**NH size 2 fuse link, 250 A**

**Who needs it and why**
- Panel builders and network operators protect cables and switchboards with knife-blade fuse links.
- An electrician plugs the link into a sprung base with an insulated puller. It works once and is then replaced.

**Ratings**
- 500 V AC, 50 Hz, 250 A, class gG, to IEC 60269-2.
- Carries 312 A and opens at 400 A, within the standard's times.
- Breaks 120 kA safely.
- Loses at most 23 W at 250 A.
- At least 8 mm clearance and 14 mm creepage between the live ends, also after it has blown.

**Fit in the base**
- 150 ±2.5 mm over the blade tips.
- Blades in line, 6 ±0.2 mm thick, at least 25 mm wide, with rounded edges.
- Body at most 60 mm wide, 61 mm deep and 15 mm behind the blades' rear edges. At most 75 mm long over its end fittings.

**Fit in the puller**
- Two lugs, 62 ±2.5 mm apart inside and 68 ±2.5 mm outside.
- Seat 48 mm from the blade's rear edge; lug end 9 to 11 mm further.
- Neck 6 mm wide; shoulder 20 to 22 mm at the seat and 25 mm at its root; lug 2.5 mm thick overall.
- Each lug takes a 200 N pull, and the blades stay tight.

**Blown indication**
- Visible from the front and at the upper end.
- Moves at least 5 mm and still pushes with 1 N, to work a microswitch.
- Nothing comes loose.

**Environment and mass**
- Ambient from -5 °C; end fittings may reach 110 °C in a long overload.
- At most 700 g, as it is handled at arm's length.

**Volume and cost**
- 200,000 a year.
- A middle-priced consumable: cost matters, after safe breaking.
- Processes and suppliers are open.

The designer's answer:

**Three jobs that pull apart**

The link must carry 250 A with little heat, open reliably at 400 A, and stop 120 kA without bursting. The standard fixes the blades, the lugs and the room between the clips. What remains is mine: the body, the melting path, the joints and the indicator.

Mechanically, the worst daily case is pulling. With 200 N on a lug and the blade gripped by the jaws, the force acts near mid blade, about 22 mm from the middle of the plate that holds it.

**A ceramic box full of sand**

The arc needs something that cools it and then insulates. Quartz sand does both, as it fuses into glass. It needs a shell that stands arc heat and still insulates afterwards, which rules out a moulded plastic body.

Among ceramics I weigh alumina against steatite. The body holds about 127 cm³ of material. In steatite at 2.7 g/cm³ that is 342 g, and the link comes to about 622 g. Alumina at 3.7 g/cm³ adds about 127 g and breaks the 700 g limit, so steatite it is.

The body is 53 x 59 x 61 mm. Its sand cavity is 30 x 38 mm with 14.5 mm corner radii, because square corners would concentrate the pressure's stress. The walls are 11.5 mm at the sides and 10 mm at the rear.

Dry pressing suits 200,000 a year: the punches form the end recesses and countersinks as well as the through holes. Extrusion would leave those recesses to be cut one by one. The window is drilled before firing, and both ends are ground flat afterwards.

**Six arcs in series**

The melting path is copper strip. One strip of the needed section at 0.15 mm thick would be 42 mm wide, more than the 38 mm cavity. One 21 mm strip at double thickness would show the sand half the surface. So there are two strips of 21 x 0.15 mm, 12 mm apart, one on each side of the blades.

Each strip has six rows of seven necks, 0.8 mm wide between 2.2 mm holes. A row across both strips is 2 x 7 x 0.8 x 0.15 = 1.68 mm². In a short circuit all rows melt together. The supply peaks at 500 x 1.414 = 707 V, so six arcs need about 118 V each to match it; four would need 177 V. A seventh row at the 5.6 mm pitch would not fit the 32 mm straight length.

A slow overload must open the link without the copper reaching its own melting point. A tin band in the middle of each strip melts first and dissolves the adjacent necks. I estimate 190 °C there at 312 A, below the 227 °C at which the tin ribbon melts.

The strips are cut in a progressive die and cranked 3 mm outwards at each end. The cranks take up thermal growth.

**Blades held by their own metal**

The blades are 25 x 6 mm round-edged copper bar, silver-plated. Their section is 142 mm², so they carry 1.8 A/mm². The stock already has the shape the jaws want.

Brazing copper into an aluminium plate risks a brittle joint. Instead, each round edge is staked from both sides of the plate: a 7.6 mm shoulder inside and a flush stake in a countersink outside. The two ends hold about 23 mm apart, so a 200 N pull puts 200 x 22 / 23 = 191 N on a stake. I estimate that a stake bears 1 kN.

**Plate and lug in one stamping**

A separate lug would need its own joint in the pulling path. The end plate is therefore one stamping of 2 mm 5052-H32 aluminium, lug included. A rib pressed up 0.5 mm gives the lug its 2.5 mm overall thickness without thicker sheet. The neck sees 200 / (6 x 2) = 17 MPa, far below yield.

Both plates share a die; only the upper one gets the slot for the flag. Four screws hold each plate, concentric with the body's corners, so 4.5 mm of ceramic surrounds each 3 mm hole. Clearance holes of 4.3 mm absorb the firing scatter.

Aramid paper, 0.5 mm thick, seals each joint against sand and is clamped solid.

**One wire, one spring, two signals**

A thin wire runs beside the strips. When they open, the full voltage falls on it and it melts. Until then it holds down a spring.

Separate indicators for front and top would need two releases. One flag does both: its head lies just above the upper plate, and its stem runs down a channel to a 4.5 mm window. A healthy link shows red there. After a 6 mm rise the stem's tip is 1 mm clear of the window, and the head stands well off the plate.

Plastic under constant spring load would creep at 110 °C. So the wire's head bears on a brass retainer, and the flag is merely pressed into that. The stainless spring has 0.4 mm wire, 12 active coils and a rate of about 0.27 N/mm. Compressed by 11.5 mm it gives 3.1 N; at the stop, 5.5 mm still gives 1.5 N.

The 0.2 mm nickel silver wire sees 3.1 / 0.0314 = 99 MPa. A barb on the stem catches under the plate with 2 mm of overlap.

The flag is injection moulded in flame-retardant PBT with 30% glass. The brass cup, retainer and fill plug are deep-drawn, and a stamped brass strap ties the wire to the lower blade.

**Bought parts**

Eight 3.5 x 16 tapping screws, tin ribbon and quartz sand with 0.2 to 0.5 mm grains. The wire's holes are 0.3 mm, so the gap beside the wire is finer than the sand.

**Building from the top down**

1. Bead the cup into the top plate. Add spring, retainer and wire, and clip the retainer down.
2. Hold both blades in a jig, their shoulders already raised. Weld on strap and strips, and melt on the tin.
3. Add gasket and top plate, stake the upper blade, then draw the wire straight and weld it in the open.
4. Lower this unit into the body and drive four screws.
5. Screw on the bottom gasket and plate with the blades clamped in line, then stake the lower blade.
6. Release the clip. Feed the flag's barb through the long end of its slot, centre it and press it home.
7. Vibrate in the sand from below, then press in and bead the fill plug.

**Check against the brief**

- Blades: met at nominal size; 150 mm over the tips, and 25 x 6 mm, round-edged, where the jaws grip. The width has no margin, so the bar must not be undersize. Alignment rests on the clamp used in staking and is to be tested.
- Body room: met until the link blows; 53 x 59 mm of the 60 x 61 mm allowed, 14 mm of 15 mm behind the blades, 71.8 mm of 75 mm over the screw heads. Missed afterwards: the raised flag makes it 77.4 mm, the price of a head that can push a microswitch. The least stroke allowed, 5 mm, would still leave 76.4 mm, so the end fittings must become lower before release, as the flag's 1.9 mm head can't lose 1.4 mm, unless the buyer confirms that the 75 mm doesn't bind a blown link.
- Lugs: met at nominal size; 62 mm inside, 67 mm outside (68 ±2.5 mm allowed), seat at 48 mm, end 9.5 mm further (9 to 11 mm), neck 6 mm, shoulder 22 mm (its upper limit) and 25 mm, 2.5 mm thick. The 22 mm leaves the stamping no tolerance, so before release it must be drawn nearer 21 mm, the middle of its range; the model still has 22 mm.
- 200 N pull and blade tightness: to be tested. The neck sees only 17 MPa, but the stakes' strength is an estimate, and so is the plate's flexing, about 0.3 degrees, from which it should spring back.
- Clearance and creepage: met outside the sand, where the shortest path is 34 mm, between screw tips in a common hole, against 8 mm and 14 mm. Inside, the fused sand has to insulate, which is to be tested.
- Loss: to be tested; about 0.21 milliohm cold gives 13 W, and about 17 W warm.
- Holding 312 A and opening at 400 A: to be tested.
- 120 kA: to be tested. Each MPa inside pushes about 960 N on a plate, or 240 N a screw, and the threads' grip in ceramic needs a pull-out test.
- Indicator: met by calculation when new; 6 mm against 5 mm, 1.5 N at the stop against 1 N, captive. The spare 0.5 N has to cover friction and the spring's relaxation at 110 °C, so the push is to be measured after heat ageing.
- -5 to 110 °C: to be tested.
- Mass: met, about 622 g against 700 g.
- Cost: open, as it is not costed; parts, tooling and assembly have to be priced at 200,000 a year before release.

The weakest ceramic facing the pressure is the wall between sand and flag channel. It is 5.2 mm thick, and 3.7 mm at the end recesses. That is the price of a signal at the front. But if this wall cracks, arc gas can reach the window that faces the electrician, so before release it must be shown by calculation and a burst test to stand with margin the highest pressure of any break up to 120 kA, which can come at a far lower current, or be made thicker. That would cost body depth, of which 2 mm is left; giving up sand space alone wouldn't thicken it at the recesses. Neither change is in the model yet: it still has the end fittings at their full height and the 5.2 mm wall.

design.py (build123d, millimetres) builds the pieces and their assembly, and ends with product, the parts list, where each made piece names the folder of its shop programs. Its other words: bodies: what moves as one, the first standing still; joins: how the copies of a body hold; joints: a tree, each at 0 in the pose drawn; holds_by: the pair that keeps a setting, or hand, or load; flexible: thin and springy; stops: copies that meet at the end of a range; springs: their two ends; order: each copy with the way it comes from, and how far; show: about six seconds of the product at work; stands: false if it is held, hung or bolted down; mounted: what a wall, door or bench holds; set: formed after fitting; bends: pressed aside as the other moves; yearly: how many are made in a year; spec: the ratings, loads, sizes and flows of such a product; tools: tool points with their payload; fills: oil, gas, sand, potting or vacuum in a vessel, not drawn.

FILE: design.py
"""NH2 blade fuse link, 250 A, 500 V AC, gG, with a flag that shows on top and in a window."""
from math import radians, tan

from build123d import *


# Blades and grip lugs mate with an NH2 base and its puller handle (IEC 60269-2, DIN 43620)
LENGTH, BLADE_W, BLADE_T = 150, 25, 6
LUG_SPAN, LUG_SEAT, LUG_H = 62, 48, 9.5  # between the lugs; blade's rear edge to the seat; seat to the end
SEAT_ROOT, SEAT_W, NECK_W, NECK_L, LUG_W = 25, 22, 6, 3, 9.5
BLADE_Y = 3

# Body
BODY_W, BODY_D, BODY_R, BODY_CHAMFER = 53, 59, 6, 0.6
WINDOW_D = 4.5
CAVITY_W, CAVITY_FRONT, CAVITY_REAR, CAVITY_R = 30, -18.5, 19.5, 14.5
CHANNEL_W, CHANNEL_D = 11.5, 2.6
SCALLOP_D, SCALLOP_H = 7, 7  # room for the cup or the fill plug at either end
GASKET_T, GASKET_R = 0.5, 0.5  # hard sheet: the screws pull the plate down solid on it
GASKET_HOLE, GASKET_PORT, GASKET_EYE, GASKET_WEB = 4, 6.1, 7.9, 3
BODY_H = LUG_SPAN - 2 * GASKET_T

PLATE_W, PLATE_D, PLATE_R, PLATE_T = 51, 57, 5, 2
LUG_R, SEAT_R = 0.6, 1
RIB_X, RIB_L, RIB_W, RIB_H = 13.5, 28, 2.5, 0.4
LUG_RIB_W, LUG_RIB_H, LUG_RIB_FROM = 2, 0.5, -31
SLOT_PLAY, SLOT_SINK = 0.1, 0.5  # a side, round the blade; the slot's ends are countersunk for the stakes
PORT_Y, PORT_D, PORT_SINK = -16.5, 5.5, 0.35  # takes the cup above and the fill plug below
STEM_Y, KEY_LEFT, KEY_RIGHT, KEY_W = -25, -2.8, 5.6, 2  # the flag's slot runs on to the right to let its barb in
GASKET_SLOT_Y = STEM_Y - (GASKET_WEB - CHANNEL_D) / 2  # the slot is one web wide, and leaves the wall behind it covered
SEAT_Y = BLADE_Y + BLADE_W / 2 - LUG_SEAT
LUG_END = SEAT_Y - LUG_H
# x, y, length, width and height of each rib's top; the lug's rib brings it to 2.5 thick and runs out at its end
RIBS = [(-RIB_X, 0, RIB_L, RIB_W, RIB_H), (RIB_X, 0, RIB_L, RIB_W, RIB_H),
        (0, LUG_END, 2 * (LUG_RIB_FROM - LUG_END), LUG_RIB_W, LUG_RIB_H)]

# Screws, ST3.5 x 16 with a cross recess; their coarse thread runs straight into the ceramic
SCREW_X, SCREW_Y = 20.5, 23.5
SCREW_D, SCREW_L, SCREW_HEAD_D, SCREW_HEAD_H = 3.5, 16, 6.6, 2.9
RIM_H, DOME_R, RECESS_D, RECESS_H, RECESS_W = 1.3, 2.4, 4, 2, 0.9
PILOT_D, PILOT_SINK, CLEAR_D = 3, 4.2, 4.3  # only the crests bite, below a lead-in; the plate's holes take up the firing scatter
SCREWS = [(i * SCREW_X, j * SCREW_Y) for i in (-1, 1) for j in (-1, 1)]

# Blade root: each round edge is staked against the plate from both sides, a shoulder inside and flush outside
ROOT_H, SHOULDER_D, SHOULDER_H = 11.5, 7.6, 1.2
INNER_NICK, OUTER_NICK = (0.9, 3.5), (0.35, 1.3)  # depth and length of the metal that the staking tools push up
EDGE_Y = (BLADE_W - BLADE_T) / 2  # from the blade's middle to the centre of a round edge
EDGES = [(0, BLADE_Y - EDGE_Y), (0, BLADE_Y + EDGE_Y)]
SINK_R = BLADE_T / 2 + SLOT_PLAY + SLOT_SINK
BLADE_L = (LENGTH - LUG_SPAN) / 2

# Elements: two strips, each with six rows of seven necks 0.8 wide
STRIP_T, STRIP_R, LAP, SET_OUT = 0.15, 0.5, 5, 3
ROWS, ROW_PITCH, NECKS, NECK_PITCH, NECK_HOLE = 6, 5.6, 7, 3, 2.2
BAND_W, BAND_T = 2.5, 0.6
STRIP_W = NECKS * NECK_PITCH
ROOT_GAP = LUG_SPAN - 2 * ROOT_H

# Indicator works
STROKE = 6
CUP_T, CUP_R, CUP_FIT = 0.35, 0.3, 0.06  # wall, bend radius and interference of the drawn pieces
CUP_D, CUP_FLANGE, FILL_PLUG_H = PORT_D + CUP_FIT, 6.8, 4.4
WIRE_HOLE, FUNNEL_R, FUNNEL_H = 0.3, 0.9, 0.2  # the gap beside the wire is finer than the sand
BEAD_OUT, BEAD_W = 0.25, 1.2
SPRING_D, SPRING_WIRE, SPRING_COILS, SPRING_FITTED, SPRING_FREE = 4.5, 0.4, 12, 7.5, 19
RETAINER_D, RETAINER_FLANGE = 3.4, 4.5
HEAD_GAP = 0.2  # the retainer bottoms in the cup before the flag's head meets it, so the plug can be pressed home
RETAINER_H = SPRING_FITTED + CUP_T
CUP_H = RETAINER_H + CUP_T - HEAD_GAP
WIRE_D, WIRE_HEAD_D, WIRE_HEAD_H = 0.2, 0.5, 0.12
STRAP_T, STRAP_H, STRAP_R, STRAP_LAP = 0.5, 3.5, 0.5, 6  # the connection plate
STRAP_L = BLADE_Y - EDGE_Y + STRAP_LAP - PORT_Y - WIRE_D / 2

# Flag
HEAD_Y, HEAD_D, HEAD_H, ARM_W, ARM_BLEND, NOSE_H, FLAG_R = -17.5, 7.4, 1.9, 4.4, 8, 1, 0.7
DIMPLE_L, DIMPLE_W, DIMPLE_H = 3.4, 1.3, 1.2
PLUG_L, PLUG_FLATS, PLUG_FIT = 4.4, 2.3, 0.09
STEM_T, BARB_OUT, BARB_L = 1.7, 2.6, 5
DRAFT, SHUT_OFF = 0.6, 2.5  # degrees
BORE_D = RETAINER_D - 2 * CUP_T
BARB_Z = -(HEAD_GAP + CUP_T + PLATE_T + STROKE)

# Heights above the body's middle
PLATE_Z = LUG_SPAN / 2
FACE_Z = PLATE_Z + PLATE_T
CUP_Z = FACE_Z + CUP_T
FLAG_Z = CUP_Z + HEAD_GAP
SPRING_Z = FLAG_Z - RETAINER_H
STRAP_Z = FILL_PLUG_H - CUP_Z + 0.4
STEM_L = FLAG_Z + WINDOW_D / 2 + 0.5
WIRE_L = SPRING_Z + CUP_T - STRAP_Z  # under its head


def rounded(corners):
    """A face from corners that each have a radius."""
    with BuildSketch(mode=Mode.PRIVATE) as shape:
        Polygon(*[c[:2] for c in corners], align=None)
        for x, y, r in corners:
            fillet(shape.vertices().sort_by_distance((x, y, 0))[0], r)
    return shape.sketch


def blade_section(y=0, out=0):
    """The round-edged bar about y, grown all round by out."""
    with BuildSketch(mode=Mode.PRIVATE) as bar:
        with Locations((0, y)):
            SlotOverall(BLADE_W + 2 * out, BLADE_T + 2 * out, rotation=90)
    return bar.sketch


def make_body(stock=0):
    """Steatite body, alike at both ends; stock is what the grinder takes off each."""
    end = BODY_H / 2 + stock
    with BuildPart() as body:
        with BuildSketch():
            RectangleRounded(BODY_W, BODY_D, BODY_R)
        extrude(amount=end)
        chamfer(body.edges().group_by(Axis.Z)[-1], BODY_CHAMFER + stock)
        with BuildSketch():
            with Locations((0, (CAVITY_FRONT + CAVITY_REAR) / 2)):
                RectangleRounded(CAVITY_W, CAVITY_REAR - CAVITY_FRONT, CAVITY_R)
            with Locations((0, STEM_Y)):
                SlotOverall(CHANNEL_W, CHANNEL_D)
        extrude(amount=end, mode=Mode.SUBTRACT)
        with Locations((0, PORT_Y, end)):
            Hole(SCALLOP_D / 2, SCALLOP_H + stock)
        with Locations([(x, y, end) for x, y in SCREWS]):
            CounterSinkHole(PILOT_D / 2, PILOT_SINK / 2 + stock, counter_sink_angle=90)
        mirror(about=Plane.XY)
        with BuildSketch(Plane.XZ.offset(-STEM_Y)):
            Circle(WINDOW_D / 2)
        extrude(amount=BODY_D / 2, mode=Mode.SUBTRACT)
    return body.part


def plate_outline():
    """Corners of an end plate with its T-shaped lug: x, y, radius."""
    half = [(PLATE_W / 2, PLATE_D / 2, PLATE_R), (PLATE_W / 2, -PLATE_D / 2, PLATE_R),
            (SEAT_ROOT / 2, -PLATE_D / 2, SEAT_R), (SEAT_W / 2, SEAT_Y, LUG_R), (NECK_W / 2, SEAT_Y, LUG_R),
            (NECK_W / 2, SEAT_Y - NECK_L, LUG_R), (LUG_W / 2, SEAT_Y - NECK_L, LUG_R), (LUG_W / 2, LUG_END, LUG_R)]
    return half + [(-x, y, r) for x, y, r in reversed(half)]


def key_outline():
    """Corners of the flag's slot."""
    front, rear = STEM_Y - KEY_W / 2, STEM_Y + KEY_W / 2
    return [(KEY_LEFT, front, 0.3), (KEY_RIGHT, front, 0.9), (KEY_RIGHT, rear, 0.9), (KEY_LEFT, rear, 0.3)]


def ribbed_sheet(outline):
    """Sheet of the given outline with the ribs pressed up in it."""
    with BuildPart(mode=Mode.PRIVATE) as sheet:
        extrude(outline, amount=PLATE_T)
        for x, y, length, width, height in RIBS:
            for z, mode in (PLATE_T, Mode.ADD), (0, Mode.SUBTRACT):
                with BuildSketch(Plane.XY.offset(z)):
                    with Locations((x, y)):
                        SlotOverall(length + 2 * height, width + 2 * height, rotation=90)
                extrude(amount=height, taper=45, mode=mode)
        extrude(outline, amount=2 * PLATE_T, both=True, mode=Mode.INTERSECT)
    return sheet.part


def end_plate(flag_slot):
    with BuildPart() as plate:
        add(ribbed_sheet(rounded(plate_outline())))
        with BuildSketch():
            add(blade_section(BLADE_Y, SLOT_PLAY))
            with Locations(SCREWS):
                Circle(CLEAR_D / 2)
            if flag_slot:
                add(rounded(key_outline()))
        extrude(amount=PLATE_T, mode=Mode.SUBTRACT)
        with Locations((0, PORT_Y, PLATE_T)):
            CounterSinkHole(PORT_D / 2, PORT_D / 2 + PORT_SINK, counter_sink_angle=90)
        with Locations([(x, y, PLATE_T) for x, y in EDGES]):
            CounterSinkHole(BLADE_T / 2 + SLOT_PLAY, SINK_R, counter_sink_angle=90)
    return plate.part


def make_top_plate():
    return end_plate(flag_slot=True)


def make_bottom_plate():
    return end_plate(flag_slot=False)  # its port is for the sand


def gasket_outline(flag_slot):
    """Corners of a gasket; a tongue under the lug shuts the stem's slot in front"""
    half = [(PLATE_W / 2, PLATE_D / 2, PLATE_R), (PLATE_W / 2, -PLATE_D / 2, PLATE_R)]
    if flag_slot:
        x = CHANNEL_W / 2 + GASKET_WEB
        half += [(x, -PLATE_D / 2, GASKET_R), (x, GASKET_SLOT_Y - 1.5 * GASKET_WEB, GASKET_R)]
    return half + [(-x, y, r) for x, y, r in reversed(half)]


def gasket(flag_slot):
    """It hugs the blade's flats, and two eyes let the shoulders bear on the plate."""
    with BuildPart() as sheet:
        with BuildSketch():
            add(rounded(gasket_outline(flag_slot)))
            add(blade_section(BLADE_Y), mode=Mode.SUBTRACT)
            with Locations(EDGES):
                Circle(GASKET_EYE / 2, mode=Mode.SUBTRACT)
            with Locations(SCREWS):
                Circle(GASKET_HOLE / 2, mode=Mode.SUBTRACT)
            with Locations((0, PORT_Y)):
                Circle(GASKET_PORT / 2, mode=Mode.SUBTRACT)
            if flag_slot:
                with Locations((0, GASKET_SLOT_Y)):
                    SlotOverall(CHANNEL_W, GASKET_WEB, mode=Mode.SUBTRACT)
        extrude(amount=GASKET_T)
    return sheet.part


def make_gasket():
    return gasket(flag_slot=True)


def make_bottom_gasket():
    return gasket(flag_slot=False)  # it shuts the flag's channel off from the bottom plate


def make_blade():
    """The shoulders' faces lie on z = 0."""
    r, hanging = BLADE_T / 2, (Align.CENTER, Align.CENTER, Align.MAX)
    with BuildPart() as blade:
        extrude(blade_section(), amount=-ROOT_H)
        extrude(blade_section(), amount=BLADE_L)
        with Locations((0, -EDGE_Y), (0, EDGE_Y)):
            Cylinder(SHOULDER_D / 2, SHOULDER_H, align=hanging)
            with Locations((0, 0, PLATE_T)):
                Cone(r, SINK_R, SINK_R - r, align=hanging)
        for (depth, length), z, way in (INNER_NICK, -SHOULDER_H, -1), (OUTER_NICK, PLATE_T, 1):
            with BuildSketch(Plane.XZ.offset(-EDGE_Y)):
                Polygon((r - depth, z), (r, z), (r, z + way * length), align=None)
            nick = revolve(axis=Axis((0, EDGE_Y, 0), (0, 0, 1)), revolution_arc=180, mode=Mode.SUBTRACT)
            mirror(nick, Plane.XZ, mode=Mode.SUBTRACT)
    return blade.part


def make_element():
    """Laps on x = 0; the necked length is set out into the sand, and the bends take up its growth."""
    lap, free, z = STRIP_T / 2, SET_OUT + STRIP_T / 2, ROOT_GAP / 2
    half = [(lap, z + LAP), (lap, z - STRIP_R), (free, z - STRIP_R - SET_OUT)]
    with BuildPart() as element:
        with BuildSketch(Plane.XZ):
            with BuildLine():
                FilletPolyline(*half, *[(x, -z) for x, z in reversed(half)], radius=STRIP_R + STRIP_T / 2)
            trace(line_width=STRIP_T)
        extrude(amount=STRIP_W / 2, both=True)
        with BuildSketch(Plane.YZ):
            with GridLocations(NECK_PITCH, ROW_PITCH, NECKS + 1, ROWS):
                Circle(NECK_HOLE / 2)
        extrude(amount=2 * SET_OUT, mode=Mode.SUBTRACT)
    return element.part


def make_solder_band():
    # Tin that dissolves the middle necks in a lasting overload
    with BuildPart() as band:
        Box(BAND_T, STRIP_W, BAND_W, align=(Align.MIN, Align.CENTER, Align.CENTER))
    return band.part


def make_connection_plate():
    """Straddles the lower root; the wire is welded to its front, y = 0."""
    x, y = (BLADE_T + STRAP_T) / 2, STRAP_T / 2
    with BuildPart() as strap:
        with BuildSketch():
            with BuildLine():
                FilletPolyline((-x, STRAP_L), (-x, y), (x, y), (x, STRAP_L), radius=STRAP_R + STRAP_T / 2)
            trace(line_width=STRAP_T)
        extrude(amount=STRAP_H)
    return strap.part


def drawn_cup(d, height, flange, hole=0, beaded=False, funnel=False):
    """A flanged cup that hangs from its flange's top, z = 0; the bead lies just behind the end plate."""
    wall, floor, rim, behind = (d - CUP_T) / 2, CUP_T / 2 - height, -CUP_T / 2, -CUP_T - PLATE_T
    middle = [(hole / 2, floor - FUNNEL_H), (WIRE_HOLE, floor - FUNNEL_H), (FUNNEL_R, floor)] if funnel else [(hole / 2, floor)]
    bead = [(wall, behind - BEAD_W), (wall + BEAD_OUT, behind - BEAD_W / 2), (wall, behind)] if beaded else []
    with BuildPart() as cup:
        with BuildSketch(Plane.XZ):
            with BuildLine():
                FilletPolyline(*middle, (wall, floor), *bead, (wall, rim), (flange / 2, rim), radius=CUP_R + CUP_T / 2)
            trace(line_width=CUP_T)
        revolve()
    return cup.part


def make_cup():
    # A funnel in its floor leads the wire into the hole
    return drawn_cup(CUP_D, CUP_H, CUP_FLANGE, WIRE_HOLE, beaded=True, funnel=True)


def make_retainer():
    return drawn_cup(RETAINER_D, RETAINER_H, RETAINER_FLANGE, WIRE_HOLE)


def make_fill_plug():
    # Shuts the port once the sand is in
    return drawn_cup(CUP_D, FILL_PLUG_H, CUP_FLANGE, beaded=True)


def make_spring():
    with BuildPart() as spring:
        with BuildSketch():
            Circle(SPRING_D / 2)
            Circle(SPRING_D / 2 - SPRING_WIRE, mode=Mode.SUBTRACT)
        extrude(amount=SPRING_FITTED)
    return spring.part


def make_indicator_wire():
    """Runs up the spring's axis; the spring presses the retainer's floor against its head."""
    with BuildPart() as wire:
        with BuildSketch():
            Circle(WIRE_D / 2)
        extrude(amount=WIRE_L)
        with BuildSketch(Plane.XY.offset(WIRE_L)):
            Circle(WIRE_HEAD_D / 2)
        extrude(amount=WIRE_HEAD_H)
    return wire.part


def make_flag():
    """Head and arm stand on z = 0; plug and stem hang below."""
    reach, slope = STEM_Y - HEAD_Y, tan(radians(DRAFT))
    nose, side = reach - STEM_T / 2, ARM_W / 2
    with BuildPart() as flag:
        with BuildSketch() as plan:
            Circle(HEAD_D / 2)
            Rectangle(ARM_W, -nose, align=(Align.CENTER, Align.MAX))
            fillet(plan.vertices().group_by(Axis.Y)[1], ARM_BLEND)
        extrude(amount=HEAD_H)
        draft(flag.faces().filter_by(Plane.XY, reverse=True), Plane.XY, SHUT_OFF)
        with BuildSketch(Plane.YZ):
            with BuildLine():
                fall = TangentArc((-DIMPLE_L / 2, HEAD_H), (nose, NOSE_H), tangent=(-1, 0))
                Polyline(fall @ 1, (nose, HEAD_H), fall @ 0)
            make_face()
        extrude(amount=HEAD_D, both=True, mode=Mode.SUBTRACT)
        fillet(flag.edges().filter_by(lambda e: e.bounding_box().min.Z > NOSE_H / 2), FLAG_R)
        with BuildSketch(Plane.XY.offset(HEAD_H)):
            SlotOverall(DIMPLE_L, DIMPLE_W, rotation=90)
        extrude(amount=-DIMPLE_H, taper=SHUT_OFF, mode=Mode.SUBTRACT)
        # Plug: its two lands grip in the retainer, and carry only the flag's weight
        with BuildSketch():
            with Locations((0, PORT_Y - HEAD_Y)):
                Circle((BORE_D + PLUG_FIT) / 2)
        extrude(amount=-PLUG_L)
        chamfer(flag.edges().group_by(Axis.Z)[0], CUP_R)
        with BuildSketch():
            Rectangle(HEAD_D, HEAD_D)
            Rectangle(PLUG_FLATS, HEAD_D, mode=Mode.SUBTRACT)
        extrude(amount=-PLUG_L, mode=Mode.SUBTRACT)
        # Stem, with the barb that stops the stroke
        with BuildPart():
            with BuildSketch(Plane.XZ):
                Polygon((side, 0), (-side, 0), (-side + BARB_Z * tan(radians(SHUT_OFF)), BARB_Z), (-side - BARB_OUT, BARB_Z),
                        (-side - BARB_OUT + slope, BARB_Z - 1), (-side, BARB_Z - BARB_L),
                        (-side + STEM_L * slope, -STEM_L), (side - STEM_L * slope, -STEM_L), align=None)
            extrude(amount=-nose)
            with BuildSketch(Plane.YZ):
                with Locations((reach, 0)):
                    Trapezoid(STEM_T, STEM_L, 90 - DRAFT, rotation=180, align=(Align.CENTER, Align.MIN))
            extrude(amount=HEAD_D, both=True, mode=Mode.INTERSECT)
    return flag.part


def make_screw():
    r, head = SCREW_D / 2, SCREW_HEAD_D / 2
    with BuildPart() as screw:
        with BuildSketch(Plane.XZ):
            with BuildLine():
                rim = Polyline((0, -SCREW_L), (0.2 * r, -SCREW_L), (r, 1.6 * r - SCREW_L), (r, 0), (head, 0), (head, RIM_H))
                dome = RadiusArc(rim @ 1, (head / 2, SCREW_HEAD_H), -DOME_R)
                Polyline(dome @ 1, (0, SCREW_HEAD_H), rim @ 0)
            make_face()
        revolve()
        with BuildSketch(Plane.XZ, Plane.YZ):
            with Locations((0, SCREW_HEAD_H)):
                Trapezoid(RECESS_D, RECESS_H, 55, rotation=180, align=(Align.CENTER, Align.MIN))
        extrude(amount=RECESS_W / 2, both=True, mode=Mode.SUBTRACT)
    return screw.part


MID = LENGTH / 2
UPPER = Pos(0, 0, MID)
LOWER = UPPER * Rot(0, 180, 0)

if __name__ == "__main__":
    blade, element, band, screw = make_blade(), make_element(), make_solder_band(), make_screw()
    ends = UPPER, LOWER
    assembly = Compound(children=[
        UPPER * make_body(),  # Body-1
        UPPER * Pos(0, 0, PLATE_Z) * make_top_plate(),  # Top plate-1
        LOWER * Pos(0, 0, PLATE_Z) * make_bottom_plate(),  # Bottom plate-1
        UPPER * Pos(0, 0, BODY_H / 2) * make_gasket(),  # Gasket-1
        LOWER * Pos(0, 0, BODY_H / 2) * make_bottom_gasket(),  # Bottom gasket-1
        *[end * Pos(0, BLADE_Y, PLATE_Z) * blade for end in ends],  # Blade
        *[end * Pos(x, y, FACE_Z) * screw for end in ends for x, y in SCREWS],  # Screw
        *[end * Pos(BLADE_T / 2, BLADE_Y, 0) * element for end in ends],  # Element
        *[end * Pos(BLADE_T / 2 + SET_OUT + STRIP_T, BLADE_Y, 0) * band for end in ends],  # Solder band
        UPPER * Pos(0, PORT_Y + WIRE_D / 2, STRAP_Z) * make_connection_plate(),  # Connection plate-1
        UPPER * Pos(0, PORT_Y, STRAP_Z) * make_indicator_wire(),  # Indicator wire-1
        UPPER * Pos(0, PORT_Y, CUP_Z) * make_cup(),  # Cup-1
        UPPER * Pos(0, PORT_Y, SPRING_Z) * make_spring(),  # Spring-1
        UPPER * Pos(0, PORT_Y, FLAG_Z) * make_retainer(),  # Retainer-1
        UPPER * Pos(0, HEAD_Y, FLAG_Z) * make_flag(),  # Flag-1
        LOWER * Pos(0, PORT_Y, CUP_Z) * make_fill_plug(),  # Fill plug-1
    ])

UP, DOWN, LEFT, RIGHT, FRONT = [0, 0, 1], [0, 0, -1], [-1, 0, 0], [1, 0, 0], [0, -1, 0]
product = {
    "name": "NH2 blade fuse link, 250 A, 500 V, gG",
    "yearly": 200000,
    "pieces": {
        "Body": {"folder": "body", "material": "ceramic steatite", "finish": "#cfcdb4 ceramic"},
        "Top plate": {"folder": "top_plate", "material": "aluminium 5052-H32", "finish": "aluminium"},
        "Bottom plate": {"folder": "bottom_plate", "material": "aluminium 5052-H32", "finish": "aluminium"},
        "Gasket": {"folder": "gasket", "material": "aramid paper", "finish": "#5a5844 paper"},
        "Bottom gasket": {"folder": "bottom_gasket", "material": "aramid paper", "finish": "#5a5844 paper"},
        "Blade": {"folder": "blade", "material": "copper ETP", "finish": "silver", "set": True},
        "Element": {"folder": "element", "material": "copper ETP", "finish": "copper"},
        "Connection plate": {"folder": "connection_plate", "material": "brass C260", "finish": "brass"},
        "Indicator wire": {"folder": "indicator_wire", "material": "nickel silver", "finish": "nickel", "flexible": True},
        "Cup": {"folder": "cup", "material": "brass C260", "finish": "brass", "set": True},
        "Retainer": {"folder": "retainer", "material": "brass C260", "finish": "brass"},
        "Fill plug": {"folder": "fill_plug", "material": "brass C260", "finish": "brass", "set": True},
        "Spring": {"folder": "spring", "material": "stainless steel 304", "finish": "stainless steel"},
        "Flag": {"folder": "flag", "material": "PBT-GF30 V0", "finish": "#a8322a plastic"},
        "Solder band": {"bought": "tin solder ribbon Sn99Cu1 2.5 x 0.6", "material": "tin", "finish": "tin", "grams": 0.23},
        "Screw": {"bought": "TAPPING 3.5x16", "finish": "#bdb56e zinc steel"},  # its thread bites the fired hole more than it cuts it
    },
    "bodies": {"frame": ["Body-1"], "indicator": ["Flag-1", "Retainer-1"]},
    "joins": [
        *[[f"Element-{e}", f"Blade-{b}", "weld"] for e in (1, 2) for b in (1, 2)],  # spot welds
        *[[f"Solder band-{e}", f"Element-{e}", "solder"] for e in (1, 2)],
        ["Connection plate-1", "Blade-2", "weld"],  # spot welds
        ["Indicator wire-1", "Connection plate-1", "weld"],  # spot weld
        ["Blade-1", "Top plate-1", "stake"],  # the tool clamps the blade, so its force reaches neither ceramic nor elements
        ["Blade-2", "Bottom plate-1", "stake"],
        ["Cup-1", "Top plate-1", "stake"],  # pressed in, then beaded out behind the plate by a mandrel
        ["Fill plug-1", "Bottom plate-1", "stake"],  # pressed in and beaded likewise
        ["Flag-1", "Retainer-1", "press"],
    ],
    # The wire holds retainer and flag down until it melts; nothing resets them
    "joints": [{"name": "trip", "type": "slide", "on": "frame", "moves": "indicator", "at": [0, PORT_Y, MID + FLAG_Z],
                "axis": UP, "range": [0, STROKE], "holds_by": ["Indicator wire-1", "Retainer-1"]}],
    "stops": [{"joint": "trip", "at": 0, "between": ["Retainer-1", "Cup-1"]},
              {"joint": "trip", "at": STROKE, "between": ["Flag-1", "Top plate-1"]}],
    "bends": [["Indicator wire-1", "Retainer-1"]],
    "springs": [{"copy": "Spring-1", "from": ["frame", [0, PORT_Y, MID + SPRING_Z]],
                 "to": ["indicator", [0, PORT_Y, MID + SPRING_Z + SPRING_FITTED]]}],
    "order": [
        {"group": "lid", "steps": [  # on the bench; a clip then keeps the retainer down until both blades are staked
            {"put": ["Top plate-1"]},
            {"put": ["Cup-1"], "from": UP, "travel": 15},
            {"put": ["Spring-1"], "from": UP, "travel": 15},
            {"group": "latch", "steps": [{"put": ["Retainer-1"]}, {"put": ["Indicator wire-1"], "from": UP, "travel": 70}]},
            {"put": ["@latch"], "from": UP, "travel": 70}]},
        {"group": "insert", "steps": [  # welded in a jig that holds both blades, their shoulders already raised
            {"put": ["Blade-2"]},
            {"put": ["Connection plate-1"], "from": FRONT, "travel": 15},
            {"put": ["Element-1"], "from": RIGHT, "travel": 15},
            {"put": ["Blade-1"], "from": UP, "travel": 20},
            {"put": ["Element-2"], "from": LEFT, "travel": 15},
            {"put": ["Solder band-1"], "from": RIGHT, "travel": 10},
            {"put": ["Solder band-2"], "from": LEFT, "travel": 10},
            {"put": ["Gasket-1"], "from": UP, "travel": 50},
            {"put": ["@lid"], "from": UP, "travel": 110}]},  # the blade is staked, and the wire drawn straight and welded, in the open
        {"put": ["Body-1"]},
        {"put": ["@insert"], "from": UP, "travel": 110},
        {"put": [f"Screw-{n}" for n in range(1, 5)], "from": UP, "travel": 20},
        {"put": ["Bottom gasket-1"], "from": DOWN, "travel": 50},
        {"put": ["Bottom plate-1"], "from": DOWN, "travel": 50},
        {"put": [f"Screw-{n}" for n in range(5, 9)], "from": DOWN, "travel": 20},  # with both blades clamped in line; the lower one is then staked
        {"put": ["Flag-1"], "path": [[0, 0, STROKE - 1], [BARB_OUT - 0.2, 0, 0], [0, 0, 40]]},
        {"put": ["Fill plug-1"], "from": DOWN, "travel": 10},  # the sand is vibrated in through its port just before
    ],
    "fills": [{"in": "Body-1", "of": "quartz sand", "litres": 0.055}],  # grains of 0.2 to 0.5
    "show": [{"move": {"trip": 0}, "seconds": 1.5}, {"move": {"trip": STROKE}, "seconds": 0.5}, {"move": {"trip": STROKE}, "seconds": 4}],
    "stands": False,
    "mounted": ["Blade-1", "Blade-2"],  # in the jaws of the base
    "spec": {"size": [BODY_W, BODY_D / 2 - LUG_END, LENGTH], "grams": 651, "volts": 500, "amps": 250, "hz": 50, "ka": 120, "watts_lost": 23,
             "celsius": [-5, 110],  # from the coldest ambient to the plates at 1.25 times rated current
             "mates": [["Blade-1", "NH2 fuse"]],
             "swap": {"pull": FRONT, "grip": "Top plate-1", "live": True, "tools": True},  # the handle takes the lugs of both plates
             "loads": [{"on": f"{end} plate-1", "newtons": 200, "way": FRONT, "at": [0, SEAT_Y - NECK_L, MID + way * (PLATE_Z + 1)]}
                       for end, way in (("Top", 1), ("Bottom", -1))]},
}
